Subject: Replacement doors for our wafer transfer chambers

Hello,

We service vacuum transfer chambers for 200 mm wafers. We need a hinged slit valve door kit: the flap that shuts the slot between the transfer chamber and a process chamber, supplied clean, with its seal fitted. We use about 300 a year.

The wall, hinges, springs and air-driven arms stay. The slot is 210 x 12.7 mm with round ends. The hinge axis lies 19.3 mm below the slot's middle and, with the door shut, 7.88 mm off the wall; it slides about 1 mm further out on opening. The two hinge bearings have a 3/16 in bore, with their middles 230 mm apart. Two rollers, 19 mm across and 12 mm wide, run 126.6 mm apart. Locked, they touch the door 12.1 ±1 mm above the hinge axis and 24.6 mm off the wall, and push upward at 23 degrees from square to the wall. That distance from the wall can be finely set. Each arm can hold 1,200 N.

The door must swing 90 degrees and then lie level, at least 3 mm below the slot's lower edge. Shut, it may reach 40 mm above the hinge axis. The springs can handle 550 g.

It works at 1e-6 mbar and 20 to 120 °C, and meets chlorine, CF4 and some stray plasma. When one side is vented it must hold 1 bar pushing it off the wall. We want a helium leak below 1e-8 std cc/s and 400,000 closings from the metal parts. Only the seal may touch the wall, because particles there land on wafers.

Our technicians renew the seal at each chamber clean, with the door in place. They must also be able to take the door out without disturbing the hinges, and nothing can be drawn out sideways past them. Parts that wear should be replaceable.

You'll know the usual suppliers: machining, sheet metal, casting, moulding, heat treatment, coating and clean-room packing are all available to us.

Regards,
Chamber service purchasing

---

## What the locked door has to carry

The seal must surround the slot, so I start with an oval of 217 x 24.5 mm on its centre line. Its area is 5,190 mm², so 1 bar pushes with 0.1 N/mm² x 5,190 = 520 N. Squeezing the rubber takes perhaps 2.8 N per mm over 462 mm, or 1,300 N; that is an estimate to be tested.

Each arm therefore supplies (1,300 + 520) / 2 = 910 N square to the wall. At 23 degrees the roller force is 910 / cos 23° = 990 N, taken as 1,000 N. Its sideways part, 395 N at each end, pulls the door away from its hinges.

The line of force is useful. From the roller contact to the plane of the hinge axis is 24.64 - 7.88 = 16.8 mm, over which the line rises 7.2 mm. It crosses that plane 12.1 + 7.2 = 19.3 mm above the axis, at the slot's middle. With the oval centred there, both long runs of the seal are pressed alike.

## Choices that shape the door

| Question | Options | Decision |
|---|---|---|
| Seal | Rubber bonded to the door; O-ring in a plain groove; O-ring in a dovetail | Dovetail. A bonded seal can't be renewed in place, and a plain groove doesn't hold a ring that sticks to the wall. |
| Hinge | One through shaft; two short pins | Short pins, drawn inward. A shaft about 237 mm long would have to leave past a hinge. |
| Roller tracks | Milled in one with the plate; separate blocks | Separate steel blocks. One piece needs bar over 25 mm thick, and a worn track would scrap the door. |
| Plate | Stainless; aluminium | Aluminium. The plate's 117 cm³ weighs 316 g, against about 910 g in steel. |

## Fitting a standard ring round the slot

The oval's path is 2 x 192.5 + π x 24.5 = 462 mm. An AS568-254 ring, 139.29 x 3.53 mm, is 449 mm long on its centre line, so it stretches 3%. The next size down would stretch over 5%; the next up under 1%, with little tension to hold it in place.

Stretching thins the cord to 3.48 mm. The groove is 2.4 mm deep and the arms are set to leave 0.38 mm between plate and wall, so the squeeze is (3.48 - 2.78) / 3.48 = 20%. Metal would touch only at 31%. The end bends have an inside radius of 10.5 mm, three cords.

The groove is 6 mm wide at its floor, with 55 degree walls and lips rounded to R0.25. The throat is 3.1 mm, narrower than the cord. The dovetail cutter enters through a 6.4 mm hole set 2 mm outward, which breaks only the outer lip. Technicians can pick the ring out there.

## A plate stiff enough for an even squeeze

The plate is 15 mm thick. I treat the 126.6 mm between the rollers as a simple beam 32.8 mm wide, which allows for the bevels and the groove, under 1,820 N / 217 mm = 8.4 N/mm. It bends 5wL⁴/384EI = 0.04 mm, against 0.70 mm of squeeze, and the overhanging ends reduce that. At 10 mm thick the same sum gives 0.15 mm.

The hinge axis is at mid-thickness. A square front corner at the pivot edge would swing on a radius of 8.9 mm, with the wall 7.88 mm away and only 8.9 mm after the hinges' slide, so that corner has a 5 mm bevel.

## Pins that come out inward

Each pin is 4.73 mm in diameter and projects 6.4 mm from a 12 mm lug. It has 0.03 mm of clearance in both the lug and the hinge bearing. A 33 mm notch inside each lug takes the pin and its button screw, 30.5 mm together, so the pin can slide fully inward and lift out. The button is the grip. It hangs lower than the notch floor, so it runs in a trough 0.8 mm deep.

A #4-40 keeper screw from the seal side crosses a straight groove milled in one side of the pin, holding it both ways and making it turn with the plate. A groove all round would let the pin turn in the lug, and wear a bore that only a new plate renews. The keeper has 0.08 mm of clearance and stops the groove's ends, 1.64 mm from its middle, so the pin can rock by 0.08 / 1.64 = 0.05 radian, about 3 degrees each way. With the door open and level, the keepers face up.

At the lug's mouth the pin bends with 395 x 3.2 / 10.4 = 122 MPa. The groove leaves 4.07 mm of the pin's thickness; even if the whole moment reached it, the stress would be 1,264 / 8.3 = 152 MPa. Aged 17-4PH yields above 700 MPa.

## Tracks for the rollers

A steel roller on a steel track 11.8 mm wide gives a contact pressure of 0.418 √(1,000 x 200,000 / (11.8 x 9.5)) = 560 MPa. On anodised aluminium it would be about 400 MPa on a thin brittle coat, repeated at every closing. I choose 17-4PH aged to about 44 HRC.

The locked roller stands on a straight 23 degree ramp, square to its push. The ramp runs into a hollow of R12, larger than the roller's 9.5 mm radius. Two dowels take the 395 N sideways, 198 N each or 25 MPa in shear. Two screws hold each block down.

## Pieces, materials and processes

| Piece | Count | Material | Process and what it asks |
|---|---|---|---|
| Door plate | 1 | 6061-T6 | Milled from bar, which suits 300 a year and avoids cast pores in vacuum. Round inside corners. Hard anodised except the groove, threads and dowel holes; lugs reamed to 4.81 mm so the coat closes them to 4.76 mm. |
| Cam block | 2 | 17-4PH | Profiles milled from the side, so they run straight across; aged, track polished. |
| Pivot pin | 2 | 17-4PH | Turned and centreless ground, so all bearing lengths share one diameter; keeper groove milled across and deburred. |
| Cam, keeper and button screws | 4, 2, 2 | Stainless 304 | Bought, drilled through to vent blind holes. |
| Split washers #8, #6 | 4, 2 | Stainless 304 | Bought. |
| Grooved dowels 1/8 x 3/8 in | 4 | Stainless 303 | Bought; the grooves grip and vent. |
| O-ring AS568-254 | 1 | FKM, 70 Shore A | Bought. |

No hole crosses the area inside the ring, so the ring is the only leak path.

## Assembly in the clean room

1. Fit a washer and button screw to each pin.
2. Lower each pin into its notch, slide it out through the lug until its neck meets the lug, turn it by its button until the keeper's hole is clear, and fit the keeper.
3. Press in the dowels, then set the blocks on them and fit washers and screws.
4. Press the ring in at four points, then between them.

## Check against the brief

| Target | Verdict |
|---|---|
| Fits slot, hinges and rollers | Met for slot and rollers: the ring's centre line is at least 3.5 mm outside the slot, and the tracks are 126.6 mm apart. Tips are 4.73 mm in 4.76 mm bearings, but the lugs leave room only for bearings up to 6 mm wide; the buyer must give their width |
| 40 mm above the hinge axis | Met: 35.7 mm |
| 90 degree swing, 3 mm below the slot | Met: the ring's crown lies 4.3 mm below the slot's edge |
| Only the seal touches the wall | Met if the arms are set right: 0.38 mm shut; open, the block tails clear by 0.38 mm plus the hinges' slide, which about 6 degrees of overswing would use up; the buyer must confirm that the door stops short of that |
| 550 g | Met: about 450 g (plate 316, blocks 102, the rest about 30) |
| 1,200 N per arm | 990 N by calculation; to be tested, as the ring force is an estimate |
| 1 bar | Pin and plate hold by calculation; the lug doesn't if vented often (see below); lug and seal to be tested |
| Leak rate | To be tested with brief helium exposure; in time, helium permeates FKM faster than the limit, so the buyer must say whether permeation counts |
| 400,000 closings | Missed by estimate if each meets 1 bar: 180 MPa at the lug's mouth against about 160 MPa; to be tested with a thicker lug |
| Vacuum, gas and 120 °C | To be tested: FKM and hard anodising face the gas, but the seal's life in plasma and the bare groove's in chlorine are unknown |
| Seal renewed in place, door removable, worn parts replaceable | Met for the ring, pins and blocks; missed for the lug bores, which wear too and can only be renewed with the plate; they need renewable bushes |
| Supplied clean, seal fitted | Seal fitted in assembly; cleaning and packing still to be specified |

The keepers leave the pins about 6 degrees of play in the lugs, where free pins could turn through the whole 90; the closing test must show whether the bores then last.

Weak spots that remain:

- **Lug mouth.** Only 2.4 mm of metal lies over the bore. I estimate 130 MPa at each closing and 180 MPa against 1 bar, where the coated alloy may bear about 160 MPa repeatedly. Frequent venting with the door shut would use up its life. This stays open: the lug must get more metal over the bore before release.
- **No metal stop.** One would shed particles, so the gap depends on the arms being set correctly. On the ramp, 1 mm of roller height shifts the door by 0.43 mm, more than the gap, so each arm's distance from the wall must be set to suit its height. Once that is done, I expect about 19 to 21% squeeze over the ±1 mm roller tolerance.
- **Bare groove.** The ring seats on polished metal, which process gas can reach past the inner lip. If the chlorine test shows attack, the groove must be coated too.
- **Thin groove wall.** Beside the groove floor, 1.15 mm of metal remains along the free edge and the notches, and 1.0 mm at the plate's ends, so these edges need careful handling.

design.py (build123d, millimetres) builds the pieces and their assembly, and ends with product, the parts list, where each made piece names the folder of its shop programs. Its other words: joins: how the copies of a body hold; order: each copy with the way it comes from, and how far; stands: false if it is held, hung or bolted down; mounted: what a wall, door or bench holds; part_of: the larger machine; yearly: how many are made in a year; spec: the ratings, loads, sizes and flows of such a product.

FILE: design.py
"""Hinged slit valve door: a sealing flap with two pivot pins and two roller cams."""
from math import atan2, cos, radians, sin, tan

from build123d import *


# Door plate: x along the slit, y from the free edge, z from the seal face
PLATE_H = 40.5
PLATE_T = 15
LUG_OUT, LUG_IN, NOTCH_Y = 112, 100, 32.8
NOTCH_IN = 67  # the notch runs on under the cam block, so that the pin draws right out
NOTCH_R, CORNER_R = 2.5, 0.5
BEVEL = 5  # pivot edge, at 45 degrees; the same on the seal side, to clear the wall
RELIEF_Y, RELIEF = 32, 0.3  # the seal face steps back here, so that a rocking door stays off the wall
EDGE_R = 4  # back of the free edge and of the lugs
# Right half of the outline, as corners (x, y, radius)
END = [(104.5, 0, 22), (115.5, 9.5, 8), (LUG_OUT, 20, 10), (LUG_OUT, PLATE_H, CORNER_R)]
NOTCH = [(LUG_IN, PLATE_H, CORNER_R), (LUG_IN, NOTCH_Y, NOTCH_R),
         (NOTCH_IN, NOTCH_Y, NOTCH_R), (NOTCH_IN, PLATE_H, CORNER_R)]
PIVOT_Y, PIVOT_Z = 35.7, PLATE_T / 2  # the pin tips' axis; necks and buttons lie on it too
LUG_BORE = 4.81  # a 0.1895 in reamer; the hard coat closes it to 4.76
# A trough in each notch's floor, in which the button runs as the pin is drawn
TROUGH_X, TROUGH_RUN, TROUGH_W, TROUGH_R, TROUGH_DEPTH = 81, 19.5, 5, 4, 0.8
TROUGH_Y = NOTCH_Y - TROUGH_DEPTH + TROUGH_R

CORD = 3.53
SLIT_L, SLIT_W = 210, 12.7
SEAL_L, SEAL_W, SEAL_Y = 217, 24.5, NOTCH_Y / 2  # centre line; 3% of stretch thins the cord to 3.48
RUN_Y = SEAL_Y + SEAL_W / 2  # the run next to the pivot
GROOVE_DEPTH, GAP = 2.4, 0.38  # 20% squeeze at the gap that the locked arms set; metal would meet the wall at 31%
GROOVE_FLOOR, GROOVE_ANGLE = 6, 55
GROOVE_MOUTH = GROOVE_FLOOR - 2 * GROOVE_DEPTH / tan(radians(GROOVE_ANGLE))
LIP_R = 0.25  # leaves a throat of 3.1
GROOVE = [(GROOVE_FLOOR / 2, -1, 0), (GROOVE_FLOOR / 2, 0, 0), (GROOVE_MOUTH / 2, 0, LIP_R),
          (GROOVE_FLOOR / 2, GROOVE_DEPTH, 0)]
ENTRY_D, ENTRY_Y = 6.4, RUN_Y + 2  # the cutter goes in through the outer lip, and the inner lip stays whole

# Cam block: x across, y from the toe, z from the underside
CAM_X, CAM_Y = 63.3, 4.5  # its place on the plate
CAM_W, CAM_L, TRACK_W = 29.5, 38.7, 11.8
FLANK_H, TAIL_H, SLOPE = 8, 3, 20
FLAT_FROM, FLAT_TO, TAIL_FROM = 7.8, 17.3, 30.3
NOSE_Y, HOLLOW_Y, HOLLOW_H, HOOK_H = 15.5, 32.5, 3.5, 6
TOE_H = FLANK_H - FLAT_FROM * tan(radians(SLOPE))
NOSE_H = TOE_H + NOSE_Y * tan(radians(SLOPE))
# Side profiles of the flanks and of the raised roller track, as corners (y, z, radius)
FLANK = [(0, 0, 0), (0, TOE_H, 0), (FLAT_FROM, FLANK_H, 0), (FLAT_TO, FLANK_H, 2),
         (TAIL_FROM, TAIL_H, 3.5), (CAM_L, TAIL_H, 0), (CAM_L, 0, 0)]
TRACK = [(0, 0, 0), (0, TOE_H, 0), (NOSE_Y, NOSE_H, 3), (HOLLOW_Y, HOLLOW_H, 12),
         (CAM_L, HOOK_H, 0.5), (CAM_L, 0, 0)]
HOLE_PITCH, SCREW_Y, DOWEL_Y = 20, 13, 3.4
CLEAR_D, CBORE_D, CBORE_DEPTH = 4.5, 7.9, 5.2
# Shut, the arm's roller stands on the ramp from nose to hollow, and pushes through the middle of the seal
RAMP = atan2(NOSE_H - HOLLOW_H, HOLLOW_Y - NOSE_Y)
CONTACT_Y, CONTACT_TOLERANCE = 19.1, 1
CONTACT_H = NOSE_H - (CONTACT_Y - NOSE_Y) * tan(RAMP)

# Vented socket screw #8-32 UNC x 7/16, ASME B18.3
SCREW_D, SCREW_PITCH, SCREW_L = 4.17, 25.4 / 32, 11.1
HEAD_D, HEAD_R = 6.86, 0.4
SCREW_KEY, SCREW_SOCKET, SCREW_VENT = 3.57, 2.5, 1.1
TAP_DRILL, TAP_DEPTH, TAP_DRILL_DEPTH = 3.4, 10, 11.5  # blind, so no leak crosses the plate

# Split lock washer #8, ASME B18.21.1, as pressed flat
WASHER_D, WASHER_BORE, WASHER_T, WASHER_SPLIT = 7.44, 4.42, 1.02, 0.4

# Dowel: grooved pin 1/8 x 3/8, ASME B18.8.2, with its grooved half in the plate
DOWEL_D, DOWEL_L, DOWEL_PROUD, DOWEL_CHAMFER = 3.16, 9.5, 4, 0.3
DOWEL_CREST, DOWEL_GROOVE = 3.3, 0.6  # three grooves whose ridges bite, and which vent the hole
DOWEL_PRESS, DOWEL_SLIP = 3.2, 3.24
DOWEL_DRILL, DOWEL_DEPTH, DOWEL_DRILL_DEPTH = 3, 6, 7

# Pivot pin, of bar sold aged (H1150): z outward from its inner end
PIN_D, TIP_L = 4.73, 6.4  # slides in the lug, and turns in the hinge's inch bearing of 3/16 bore
COLLAR_L, NECK_D, NECK_L, CHAMFER = 4.2, 4, 5.3, 0.2
PIN_X = LUG_IN - NECK_L - COLLAR_L
PIN_L = LUG_OUT + TIP_L - PIN_X
PIN_TAP_DRILL, PIN_TAP_DEPTH, PIN_DRILL_DEPTH = 2.7, 3.8, 5.2

# Vented button screw #6-32 UNC x 1/8, ASME B18.3, on a #6 split washer: the grip by which the pin is drawn
BUTTON_D, BUTTON_PITCH, BUTTON_L = 3.51, 25.4 / 32, 3.18
DOME_D, DOME_H, DOME_RIM, DOME_FLAT, DOME_R = 6.65, 1.85, 0.3, 2.8, 3.8
BUTTON_KEY, BUTTON_SOCKET, BUTTON_VENT = 1.98, 1.2, 0.9
BUTTON_WASHER_D, BUTTON_WASHER_BORE, BUTTON_WASHER_T = 6.35, 3.65, 0.79

# Keeper: vented socket screw #4-40 UNC x 1/4, ASME B18.3, from the seal side across a groove in the pin
KEEPER_D, KEEPER_PITCH, KEEPER_L = 2.84, 25.4 / 40, 6.35
KEEPER_HEAD_D, KEEPER_KEY, KEEPER_SOCKET, KEEPER_VENT = 4.65, 2.38, 1.5, 0.8
KEEPER_X, KEEPER_OFFSET, KEEPER_GROOVE_D = LUG_IN + 6, 3.2, 3
KEEPERS = [(side * KEEPER_X, PIVOT_Y - KEEPER_OFFSET) for side in (-1, 1)]
KEEPER_CBORE_D, KEEPER_CBORE_DEPTH = 5, 3.4
KEEPER_DRILL, KEEPER_TAP_DEPTH, KEEPER_DRILL_DEPTH = 2.25, 11.4, 12.4


def mirrored(corners):
    """The right half's corners, then the left half's."""
    return corners + [(-x, y, radius) for x, y, radius in reversed(corners)]


def rounded(corners, plane=Plane.XY):
    """A polygon whose corners (u, v, radius) are rounded."""
    with BuildSketch(plane) as sketch:
        Polygon(*[corner[:2] for corner in corners], align=None)
        for u, v, radius in corners:
            if radius:
                fillet(sketch.vertices().sort_by_distance((u, v, 0))[0], radius)
    return sketch.sketch


def seal_line():
    """The O-ring's centre line, on the seal face."""
    with BuildSketch() as oval, Locations((0, SEAL_Y)):
        SlotOverall(SEAL_L, SEAL_W)
    return oval.wire()


def cam_holes(y):
    """The places on the plate of both blocks' holes in the row at y."""
    return [(x + side * HOLE_PITCH / 2, CAM_Y + y) for x in (-CAM_X, CAM_X) for side in (-1, 1)]


def make_door_plate():
    section = [(0, 0, 0), (PLATE_H - BEVEL, 0, 0), (PLATE_H, BEVEL, 0), (PLATE_H, PLATE_T, EDGE_R), (0, PLATE_T, EDGE_R)]
    with BuildPart() as plate:
        extrude(rounded(mirrored(END + NOTCH)), PLATE_T)
        extrude(rounded(section, Plane.YZ), 2 * LUG_OUT, both=True, mode=Mode.INTERSECT)
        # Bevel between the notches, and the seal face's relief
        with BuildSketch(Plane.YZ), Locations((PLATE_H, PLATE_T)):
            Polygon((0, 0), (-BEVEL, 0), (0, -BEVEL), align=None)
        extrude(amount=NOTCH_IN + NOTCH_R, both=True, mode=Mode.SUBTRACT)
        with Locations((0, RELIEF_Y)):
            Box(3 * LUG_OUT, PLATE_H, RELIEF, align=(Align.CENTER, Align.MIN, Align.MIN), mode=Mode.SUBTRACT)
        # Seal groove
        sweep(rounded(mirrored(GROOVE), Plane.YZ.shift_origin((0, RUN_Y, 0))), seal_line(), mode=Mode.SUBTRACT)
        with Locations((0, ENTRY_Y)):
            Hole(ENTRY_D / 2, GROOVE_DEPTH)
        # Blind holes for the cam blocks
        with Locations(Plane.XY.offset(PLATE_T)):
            with Locations(*cam_holes(SCREW_Y)):
                Hole(SCREW_D / 2, TAP_DEPTH)
                Hole(TAP_DRILL / 2, TAP_DRILL_DEPTH)
            with Locations(*cam_holes(DOWEL_Y)):
                Hole(DOWEL_PRESS / 2, DOWEL_DEPTH)
                Hole(DOWEL_DRILL / 2, DOWEL_DRILL_DEPTH)
        # Troughs for the buttons
        with BuildSketch(Plane.XY.offset(PIVOT_Z)), Locations((-TROUGH_X, TROUGH_Y), (TROUGH_X, TROUGH_Y)):
            SlotCenterToCenter(TROUGH_RUN, 2 * TROUGH_R)
        extrude(amount=TROUGH_W / 2, both=True, mode=Mode.SUBTRACT)
        # Lug bores, in line, and the keepers' holes
        with Locations(*[Pos(side * LUG_OUT, PIVOT_Y, PIVOT_Z) * Rot(Y=side * 90) for side in (-1, 1)]):
            Hole(LUG_BORE / 2, LUG_OUT - LUG_IN + NOTCH_R)
        with Locations(*[Pos(x, y) * Rot(Y=180) for x, y in KEEPERS]):
            CounterBoreHole(KEEPER_D / 2, KEEPER_CBORE_D / 2, KEEPER_CBORE_DEPTH, KEEPER_TAP_DEPTH)
            Hole(KEEPER_DRILL / 2, KEEPER_DRILL_DEPTH)
    return plate.part


def make_cam_block():
    with BuildPart() as cam:
        extrude(rounded(FLANK, Plane.YZ), CAM_W / 2, both=True)
        extrude(rounded(TRACK, Plane.YZ), TRACK_W / 2, both=True)
        with Locations((0, SCREW_Y, FLANK_H)), GridLocations(HOLE_PITCH, 0, 2, 1):
            CounterBoreHole(CLEAR_D / 2, CBORE_D / 2, CBORE_DEPTH)
        with Locations((0, DOWEL_Y, FLANK_H)), GridLocations(HOLE_PITCH, 0, 2, 1):
            Hole(DOWEL_SLIP / 2)
    return cam.part


def make_pivot_pin():
    with BuildPart() as pin:
        with BuildSketch(Plane.XZ):
            Rectangle(PIN_D / 2, PIN_L, align=Align.MIN)
            with Locations((NECK_D / 2, COLLAR_L)):
                Rectangle(PIN_D, NECK_L, align=Align.MIN, mode=Mode.SUBTRACT)
        revolve()
        chamfer(pin.edges().sort_by(Axis.Z)[-1], CHAMFER)
        # The keeper's groove, straight across one side, so that the pin turns with the plate
        with Locations((0, -KEEPER_OFFSET, KEEPER_X - PIN_X)):
            Cylinder(KEEPER_GROOVE_D / 2, PIN_D, rotation=(0, 90, 0), mode=Mode.SUBTRACT)
        Hole(PIN_TAP_DRILL / 2, PIN_DRILL_DEPTH)
        Hole(BUTTON_D / 2, PIN_TAP_DEPTH)
    return pin.part


def make_button_screw():
    with BuildPart() as screw:
        with BuildSketch(Plane.XZ):
            with BuildLine():
                side = Polyline((DOME_FLAT / 2, DOME_H), (0, DOME_H), (0, -BUTTON_L), (BUTTON_D / 2, -BUTTON_L),
                                (BUTTON_D / 2, 0), (DOME_D / 2, 0), (DOME_D / 2, DOME_RIM))
                RadiusArc(side @ 0, side @ 1, DOME_R)
            make_face()
        revolve()
        with BuildSketch(Plane.XY.offset(DOME_H)):
            RegularPolygon(BUTTON_KEY / 2, 6, major_radius=False)
        extrude(amount=-BUTTON_SOCKET, mode=Mode.SUBTRACT)
        Hole(BUTTON_VENT / 2)
    return screw.part


def socket_screw(d, length, head_d, key, socket, vent):
    """A vented cap screw, its head as high as its thread is wide."""
    with BuildPart() as screw:
        Cylinder(head_d / 2, d, align=(Align.CENTER, Align.CENTER, Align.MIN))
        fillet(screw.edges().sort_by(Axis.Z)[-1], HEAD_R)
        Cylinder(d / 2, length, align=(Align.CENTER, Align.CENTER, Align.MAX))
        with BuildSketch(Plane.XY.offset(d)):
            RegularPolygon(key / 2, 6, major_radius=False, rotation=30)
        extrude(amount=-socket, mode=Mode.SUBTRACT)
        Hole(vent / 2)
    return screw.part


def make_cam_screw():
    return socket_screw(SCREW_D, SCREW_L, HEAD_D, SCREW_KEY, SCREW_SOCKET, SCREW_VENT)


def make_keeper_screw():
    return socket_screw(KEEPER_D, KEEPER_L, KEEPER_HEAD_D, KEEPER_KEY, KEEPER_SOCKET, KEEPER_VENT)


def split_washer(d, bore, thickness):
    with BuildPart() as washer:
        with BuildSketch():
            Circle(d / 2)
            Circle(bore / 2, mode=Mode.SUBTRACT)
            Rectangle(WASHER_SPLIT, d, align=(Align.CENTER, Align.MIN), mode=Mode.SUBTRACT)
        extrude(amount=thickness)
    return washer.part


def make_lock_washer():
    return split_washer(WASHER_D, WASHER_BORE, WASHER_T)


def make_button_washer():
    return split_washer(BUTTON_WASHER_D, BUTTON_WASHER_BORE, BUTTON_WASHER_T)


def make_dowel():
    with BuildPart() as dowel:
        Cylinder(DOWEL_D / 2, DOWEL_L / 2, align=(Align.CENTER, Align.CENTER, Align.MAX))
        with BuildSketch(Plane.XY.offset(-DOWEL_L)):
            Circle(DOWEL_CREST / 2)
            with PolarLocations(DOWEL_CREST / 2, 3):
                Circle(DOWEL_GROOVE / 2, mode=Mode.SUBTRACT)
        extrude(amount=DOWEL_L / 2)
        chamfer(dowel.edges().sort_by(Axis.Z)[-1], DOWEL_CHAMFER)
    return dowel.part


def make_o_ring():
    with BuildPart() as ring:
        with BuildSketch(Plane.YZ), Locations((RUN_Y, 0)):
            Circle(CORD / 2)
        sweep(path=seal_line())
    return ring.part


if __name__ == "__main__":
    cam, screw, washer, dowel = make_cam_block(), make_cam_screw(), make_lock_washer(), make_dowel()
    pin, keeper = make_pivot_pin(), make_keeper_screw()
    button, button_washer = make_button_screw(), make_button_washer()
    door = Rot(X=90)  # shut, standing on its free edge
    back = door * Pos(Z=PLATE_T)
    counterbores = [back * Pos(x, y, FLANK_H - CBORE_DEPTH) for x, y in cam_holes(SCREW_Y)]
    outward = [door * Pos(side * PIN_X, PIVOT_Y, PIVOT_Z) * Rot(Y=side * 90) for side in (-1, 1)]
    inward = [place * Rot(Y=180) for place in outward]
    keepers = [door * Pos(x, y, KEEPER_CBORE_DEPTH) * Rot(Y=180) for x, y in KEEPERS]
    assembly = Compound(children=[
        door * make_door_plate(),  # Door plate-1
        door * Pos(Z=GROOVE_DEPTH - CORD / 2) * make_o_ring(),  # O-ring-1
        *[back * Pos(x, CAM_Y) * cam for x in (-CAM_X, CAM_X)],  # Cam block
        *[place * washer for place in counterbores],  # Lock washer
        *[place * Pos(Z=WASHER_T) * screw for place in counterbores],  # Cam screw
        *[back * Pos(x, y, DOWEL_PROUD) * dowel for x, y in cam_holes(DOWEL_Y)],  # Dowel
        *[place * pin for place in outward],  # Pivot pin
        *[place * button_washer for place in inward],  # Button washer
        *[place * Pos(Z=BUTTON_WASHER_T) * button for place in inward],  # Button screw
        *[place * keeper for place in keepers],  # Keeper screw
    ])


def copies(piece, count):
    return [f"{piece}-{n + 1}" for n in range(count)]


def vented_screw(name, d, pitch, length):
    """Electropolished, because it goes in dry."""
    return {"bought": f"vented {name}, electropolished", "material": "stainless steel 304", "finish": "stainless steel",
            "threads": [{"male": True, "d": d, "pitch": pitch, "from": [0, 0, 0], "to": [0, 0, -length]}]}


def pivot_steps(n, side):
    """The pin gets its button on the bench, is lowered into the notch and slides out through the lug."""
    return [{"group": f"pin {n}", "steps": [{"put": [f"Pivot pin-{n}"]},
                                            {"put": [f"Button washer-{n}"], "from": [-side, 0, 0], "travel": 5},
                                            {"put": [f"Button screw-{n}"], "from": [-side, 0, 0], "travel": 10}]},
            {"put": [f"@pin {n}"], "path": [[-19 * side, 0, 0], [0, 0, 15]]}]


PINS = [*copies("Pivot pin", 2), *copies("Button washer", 2), *copies("Button screw", 2)]
DOOR = ["Door plate-1", "O-ring-1", *copies("Cam block", 2), *copies("Cam screw", 4), *copies("Lock washer", 4),
        *copies("Dowel", 4), *copies("Keeper screw", 2)]

product = {
    "name": "Hinged slit valve door",
    "yearly": 300,
    "part_of": "wafer transfer chamber, with its hinge bearings, springs and roller arms",
    "stands": False,
    "mounted": copies("Pivot pin", 2),
    "pieces": {
        "Door plate": {"folder": "door_plate", "material": "aluminium 6061-T6",
                       "finish": "#3c3e48 anodised aluminium"},
        "Cam block": {"folder": "cam_block", "material": "stainless steel 17-4PH", "finish": "stainless steel"},
        "Pivot pin": {"folder": "pivot_pin", "material": "stainless steel 17-4PH", "finish": "stainless steel"},
        "Cam screw": vented_screw("socket cap screw #8-32 x 7/16", SCREW_D, SCREW_PITCH, SCREW_L),
        "Keeper screw": vented_screw("socket cap screw #4-40 x 1/4", KEEPER_D, KEEPER_PITCH, KEEPER_L),
        "Button screw": vented_screw("button head screw #6-32 x 1/8", BUTTON_D, BUTTON_PITCH, BUTTON_L),
        "Lock washer": {"bought": "split lock washer #8", "material": "stainless steel 304",
                        "finish": "stainless steel"},
        "Button washer": {"bought": "split lock washer #6", "material": "stainless steel 304",
                          "finish": "stainless steel"},
        "Dowel": {"bought": "grooved pin 1/8 x 3/8, half-length grooves", "material": "stainless steel 303",
                  "finish": "stainless steel"},
        "O-ring": {"bought": "O-ring AS568-254, FKM, 70 Shore A", "material": "rubber FKM", "finish": "black rubber"},
    },
    # The door and its pins turn as one in the chamber's hinge bearings, so it has no joint of its own. It has no stop
    # either: the chamber's arms move it and hold it
    "joins": [[copy, "Door plate-1", "press"] for copy in copies("Dowel", 4)],
    "order": [
        {"put": ["Door plate-1"]},
        *pivot_steps(1, -1),
        *pivot_steps(2, 1),
        {"put": copies("Keeper screw", 2), "from": [0, 1, 0], "travel": 15},
        {"put": copies("Dowel", 4), "from": [0, -1, 0], "travel": 15},
        {"put": copies("Cam block", 2), "from": [0, -1, 0], "travel": 15},
        {"put": copies("Lock washer", 4), "from": [0, -1, 0], "travel": 15},
        {"put": copies("Cam screw", 4), "from": [0, -1, 0], "travel": 25},
        {"put": ["O-ring-1"], "from": [0, 1, 0], "travel": 10},
    ],
    "spec": {
        "mates": [["Door plate-1", f"seal face, {GAP} off the wall round a {SLIT_L} x {SLIT_W} wafer opening "
                                   f"with ends of R{SLIT_W / 2}", [0, GAP, SEAL_Y], [0, 1, 0]],
                  ["Pivot pin-1", "hinge bearing, 3/16 in bore", [-LUG_OUT, -PIVOT_Z, PIVOT_Y], [-1, 0, 0]],
                  ["Pivot pin-2", "hinge bearing, 3/16 in bore", [LUG_OUT, -PIVOT_Z, PIVOT_Y], [1, 0, 0]],
                  *[[copy, f"track for the arm's roller, which locks {CONTACT_Y} +-{CONTACT_TOLERANCE} from the toe"]
                    for copy in copies("Cam block", 2)]],
        "vacuum": DOOR + PINS,
        "wetted": ["Door plate-1", "O-ring-1"], "meets": ["Cl2", "CF4"],
        "mbar": 1e-6, "bar": 1, "wafer": 200, "range_c": [20, 120], "grams": 450,
        # The arms bear 1300 N from the ring and 520 N from 1 bar; the pin tips take the sideways part
        "loads": [{"on": copy, "newtons": 1000, "way": [0, cos(RAMP), -sin(RAMP)],
                   "at": [x, -PLATE_T - CONTACT_H, CAM_Y + CONTACT_Y]}
                  for copy, x in zip(copies("Cam block", 2), (-CAM_X, CAM_X))],
    },
}
